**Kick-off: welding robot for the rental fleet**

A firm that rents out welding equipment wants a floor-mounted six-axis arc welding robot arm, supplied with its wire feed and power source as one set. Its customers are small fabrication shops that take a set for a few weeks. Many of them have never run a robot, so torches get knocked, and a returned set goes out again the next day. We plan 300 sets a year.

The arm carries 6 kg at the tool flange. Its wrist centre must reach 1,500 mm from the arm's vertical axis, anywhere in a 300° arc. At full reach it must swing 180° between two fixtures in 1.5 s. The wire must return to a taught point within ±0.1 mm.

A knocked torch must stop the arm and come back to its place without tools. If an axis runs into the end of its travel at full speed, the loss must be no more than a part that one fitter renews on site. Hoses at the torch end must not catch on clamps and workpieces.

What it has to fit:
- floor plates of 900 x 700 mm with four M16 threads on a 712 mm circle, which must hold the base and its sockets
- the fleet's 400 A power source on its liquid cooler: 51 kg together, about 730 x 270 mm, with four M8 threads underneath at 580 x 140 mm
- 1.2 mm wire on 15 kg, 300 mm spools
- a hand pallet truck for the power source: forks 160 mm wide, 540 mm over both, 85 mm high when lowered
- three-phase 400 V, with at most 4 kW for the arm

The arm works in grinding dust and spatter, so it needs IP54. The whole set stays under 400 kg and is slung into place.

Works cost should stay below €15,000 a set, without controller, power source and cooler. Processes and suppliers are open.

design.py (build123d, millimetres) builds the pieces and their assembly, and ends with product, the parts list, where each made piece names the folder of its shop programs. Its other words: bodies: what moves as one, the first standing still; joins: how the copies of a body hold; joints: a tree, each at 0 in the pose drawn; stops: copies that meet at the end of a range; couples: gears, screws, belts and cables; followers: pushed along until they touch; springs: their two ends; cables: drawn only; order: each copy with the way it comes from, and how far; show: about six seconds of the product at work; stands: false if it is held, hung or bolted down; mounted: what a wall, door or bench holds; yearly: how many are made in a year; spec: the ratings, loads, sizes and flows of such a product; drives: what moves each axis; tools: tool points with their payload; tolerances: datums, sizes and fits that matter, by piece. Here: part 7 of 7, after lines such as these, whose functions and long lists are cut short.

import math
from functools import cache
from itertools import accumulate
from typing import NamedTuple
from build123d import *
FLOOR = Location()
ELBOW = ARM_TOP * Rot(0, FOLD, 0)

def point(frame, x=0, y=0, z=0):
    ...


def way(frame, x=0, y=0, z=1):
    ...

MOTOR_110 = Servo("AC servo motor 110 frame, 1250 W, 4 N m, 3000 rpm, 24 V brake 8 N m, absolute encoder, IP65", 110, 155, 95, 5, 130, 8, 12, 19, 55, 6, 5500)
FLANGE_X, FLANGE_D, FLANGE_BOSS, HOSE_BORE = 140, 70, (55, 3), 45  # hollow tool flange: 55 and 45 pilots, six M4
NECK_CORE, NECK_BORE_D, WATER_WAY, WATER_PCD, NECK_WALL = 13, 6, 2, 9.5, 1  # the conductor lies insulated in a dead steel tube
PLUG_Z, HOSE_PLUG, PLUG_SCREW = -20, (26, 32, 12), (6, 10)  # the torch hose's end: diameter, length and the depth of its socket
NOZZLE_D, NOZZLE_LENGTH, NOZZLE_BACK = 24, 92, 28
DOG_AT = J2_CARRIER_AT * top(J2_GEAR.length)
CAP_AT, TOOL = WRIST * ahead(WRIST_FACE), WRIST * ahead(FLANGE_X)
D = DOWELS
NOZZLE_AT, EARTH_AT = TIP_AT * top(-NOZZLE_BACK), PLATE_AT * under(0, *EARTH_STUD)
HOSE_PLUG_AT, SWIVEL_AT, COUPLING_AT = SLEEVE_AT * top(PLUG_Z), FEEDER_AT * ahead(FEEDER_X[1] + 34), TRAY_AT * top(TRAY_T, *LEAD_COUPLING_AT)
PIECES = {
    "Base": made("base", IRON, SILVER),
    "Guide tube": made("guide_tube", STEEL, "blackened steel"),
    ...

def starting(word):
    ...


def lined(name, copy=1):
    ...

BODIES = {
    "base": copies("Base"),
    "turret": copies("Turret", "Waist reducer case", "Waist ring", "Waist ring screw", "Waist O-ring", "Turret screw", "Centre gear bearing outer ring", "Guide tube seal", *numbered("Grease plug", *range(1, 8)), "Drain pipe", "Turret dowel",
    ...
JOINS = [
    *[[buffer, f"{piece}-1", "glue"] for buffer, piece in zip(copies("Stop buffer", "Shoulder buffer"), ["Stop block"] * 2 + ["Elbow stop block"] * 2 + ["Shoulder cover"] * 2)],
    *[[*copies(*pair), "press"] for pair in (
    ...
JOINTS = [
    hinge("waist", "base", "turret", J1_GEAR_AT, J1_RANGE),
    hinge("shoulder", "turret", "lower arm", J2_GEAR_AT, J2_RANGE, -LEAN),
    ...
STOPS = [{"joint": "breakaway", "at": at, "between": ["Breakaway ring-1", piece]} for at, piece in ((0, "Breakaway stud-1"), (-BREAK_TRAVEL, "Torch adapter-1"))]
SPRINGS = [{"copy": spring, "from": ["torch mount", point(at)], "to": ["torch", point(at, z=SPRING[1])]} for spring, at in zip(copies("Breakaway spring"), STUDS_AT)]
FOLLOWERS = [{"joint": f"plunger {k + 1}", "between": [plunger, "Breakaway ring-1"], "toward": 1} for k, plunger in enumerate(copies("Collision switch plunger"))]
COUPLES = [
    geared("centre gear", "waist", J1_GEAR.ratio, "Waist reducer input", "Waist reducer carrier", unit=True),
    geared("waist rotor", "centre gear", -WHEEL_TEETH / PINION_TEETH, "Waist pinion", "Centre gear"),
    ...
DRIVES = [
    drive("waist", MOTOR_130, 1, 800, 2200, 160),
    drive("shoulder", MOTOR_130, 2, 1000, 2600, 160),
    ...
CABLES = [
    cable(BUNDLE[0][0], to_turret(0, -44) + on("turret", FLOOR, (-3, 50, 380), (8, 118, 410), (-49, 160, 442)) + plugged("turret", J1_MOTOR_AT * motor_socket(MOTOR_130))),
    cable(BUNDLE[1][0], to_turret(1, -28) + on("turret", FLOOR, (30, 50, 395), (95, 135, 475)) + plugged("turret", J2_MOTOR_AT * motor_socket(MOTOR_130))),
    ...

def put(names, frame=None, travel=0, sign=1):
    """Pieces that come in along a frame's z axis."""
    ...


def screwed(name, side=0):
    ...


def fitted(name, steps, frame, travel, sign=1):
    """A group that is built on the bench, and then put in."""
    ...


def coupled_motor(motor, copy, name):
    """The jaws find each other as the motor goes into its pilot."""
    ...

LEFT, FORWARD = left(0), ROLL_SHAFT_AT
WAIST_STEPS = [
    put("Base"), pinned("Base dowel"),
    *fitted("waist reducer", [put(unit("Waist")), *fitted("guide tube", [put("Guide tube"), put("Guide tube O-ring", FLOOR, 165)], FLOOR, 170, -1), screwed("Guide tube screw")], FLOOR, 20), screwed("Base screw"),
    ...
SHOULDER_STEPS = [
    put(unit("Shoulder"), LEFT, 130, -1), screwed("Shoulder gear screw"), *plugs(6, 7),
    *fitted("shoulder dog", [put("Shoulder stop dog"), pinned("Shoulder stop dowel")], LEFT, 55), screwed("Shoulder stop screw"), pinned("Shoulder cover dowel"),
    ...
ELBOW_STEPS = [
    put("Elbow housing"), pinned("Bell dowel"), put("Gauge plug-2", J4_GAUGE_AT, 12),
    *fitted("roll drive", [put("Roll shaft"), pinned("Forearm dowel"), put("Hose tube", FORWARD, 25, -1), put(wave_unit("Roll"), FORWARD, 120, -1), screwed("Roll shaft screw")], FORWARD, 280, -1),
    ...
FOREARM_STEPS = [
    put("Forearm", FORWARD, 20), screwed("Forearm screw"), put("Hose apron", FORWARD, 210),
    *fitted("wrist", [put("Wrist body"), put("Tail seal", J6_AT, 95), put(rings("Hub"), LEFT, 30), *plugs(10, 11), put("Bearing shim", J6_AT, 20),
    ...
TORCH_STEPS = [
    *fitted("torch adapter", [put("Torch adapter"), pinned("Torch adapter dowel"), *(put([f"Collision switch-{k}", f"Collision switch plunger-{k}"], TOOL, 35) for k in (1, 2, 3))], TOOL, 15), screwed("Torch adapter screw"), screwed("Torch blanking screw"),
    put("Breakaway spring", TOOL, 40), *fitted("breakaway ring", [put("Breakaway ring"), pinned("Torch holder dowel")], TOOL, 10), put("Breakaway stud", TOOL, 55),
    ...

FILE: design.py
EQUIPMENT_STEPS = [
    *fitted("feeder tray", [put("Feeder tray"), put(lined("Tray clip"), ELBOW, 10), screwed("Tray clip screw"), put("Clip nut-3", ELBOW, 10, -1)], FORWARD, 90, -1),
    screwed("Feeder tray screw"), put("Collision lead coupling", ELBOW, 60), put("Feeder insulator", ELBOW, 50),
    put(starting("Wire feeder")) | {"path": [way(ELBOW, -40, 0, 0), way(ELBOW, z=300)]}, screwed("Feeder screw"),
    put("Accessory plate", ELBOW, 70), screwed("Accessory plate screw"), put(["Arm slot plug", "Arm window plug"], LEFT, 15, -1), put(starting("Hose clamp"), LEFT, 20, -1), screwed("Hose clamp screw"),
    put("Spool bracket", LEFT, 120), screwed("Spool bracket screw"), put(["Spool case", "Conduit coupling"], LEFT, 40), screwed("Spool case screw"), put("Wire spool", LEFT, 130), put("Spool nut", LEFT, 20), put("Spool lid", LEFT, 80),
    *fitted("welder", [put("Stand deck"), put("Stand side", FLOOR, 20, -1), put("Stand runner", FLOOR, 20, -1), put(starting("Cooler"), FLOOR, 20), screwed("Cooler screw"), put(starting("Power source"), FLOOR, 20)], LEFT, 300),
]

product = {
    "name": "Six-axis arc welding robot arm with wire feed and power source",
    "yearly": 300,
    "pieces": PIECES,
    "bodies": BODIES,
    "joins": JOINS,
    "joints": JOINTS,
    "stops": STOPS,
    "springs": SPRINGS,
    "followers": FOLLOWERS,
    "couples": COUPLES,
    "drives": DRIVES,
    "tools": [{"on": "Tool flange-1", "at": point(TOOL, FLANGE_D / 2 - 10), "payload_kg": 6}],
    "cables": CABLES,
    # Both of the dog's dowels take the blow, so both are round, and their holes are held close.
    "tolerances": {"Shoulder stop dog": {"features": [{"at": point(at, z=-5), "size": "H7", "position": 0.02} for at in D["Shoulder stop dowel"].seats(DOG_AT).at]}},
    "order": [*WAIST_STEPS, *SHOULDER_STEPS, *fitted("elbow", ELBOW_STEPS, LEFT, 40), screwed("Arm hub screw"), *fitted("elbow motor", coupled_motor(MOTOR_110, 1, "Elbow"), LEFT, 90), screwed("Elbow motor screw"),
              *FOREARM_STEPS, *TORCH_STEPS, *EQUIPMENT_STEPS],
    "show": [
        {"move": {"waist": -50, "shoulder": 52, "elbow": -8, "roll": 25, "bend": -12, "twist": -60}, "seconds": 1.6},
        {"move": {"waist": -10, "shoulder": 52, "elbow": -8, "roll": -25, "bend": -12, "twist": 30}, "seconds": 2, "steady": True},
        {"move": {"waist": -10, "shoulder": 70, "elbow": -38, "roll": -25, "bend": 15, "twist": 170}, "seconds": 1.4, "steady": True},
        {"move": dict.fromkeys(("waist", "shoulder", "elbow", "roll", "bend", "twist"), 0), "seconds": 1.5},
    ],
    "stands": False,
    "mounted": ["Base-1"],
    "spec": {"grams": 315000, "volts": 400, "watts": 4000, "ip": 54,
             "flows": [{"of": "argon", "bar": 0.5, "in": point(HOSE_PLUG_AT, z=2 - HOSE_PLUG[1]), "out": point(NOZZLE_AT, 6, 0, NOZZLE_LENGTH - 2), "bore": 1.5},
                       {"of": "water", "bar": 3, "in": point(HOSE_PLUG_AT, WATER_PCD / 2, 0, 2 - HOSE_PLUG[1]), "out": point(HOSE_PLUG_AT, -WATER_PCD / 2, 0, 2 - HOSE_PLUG[1]), "bore": 1.5}]},
}
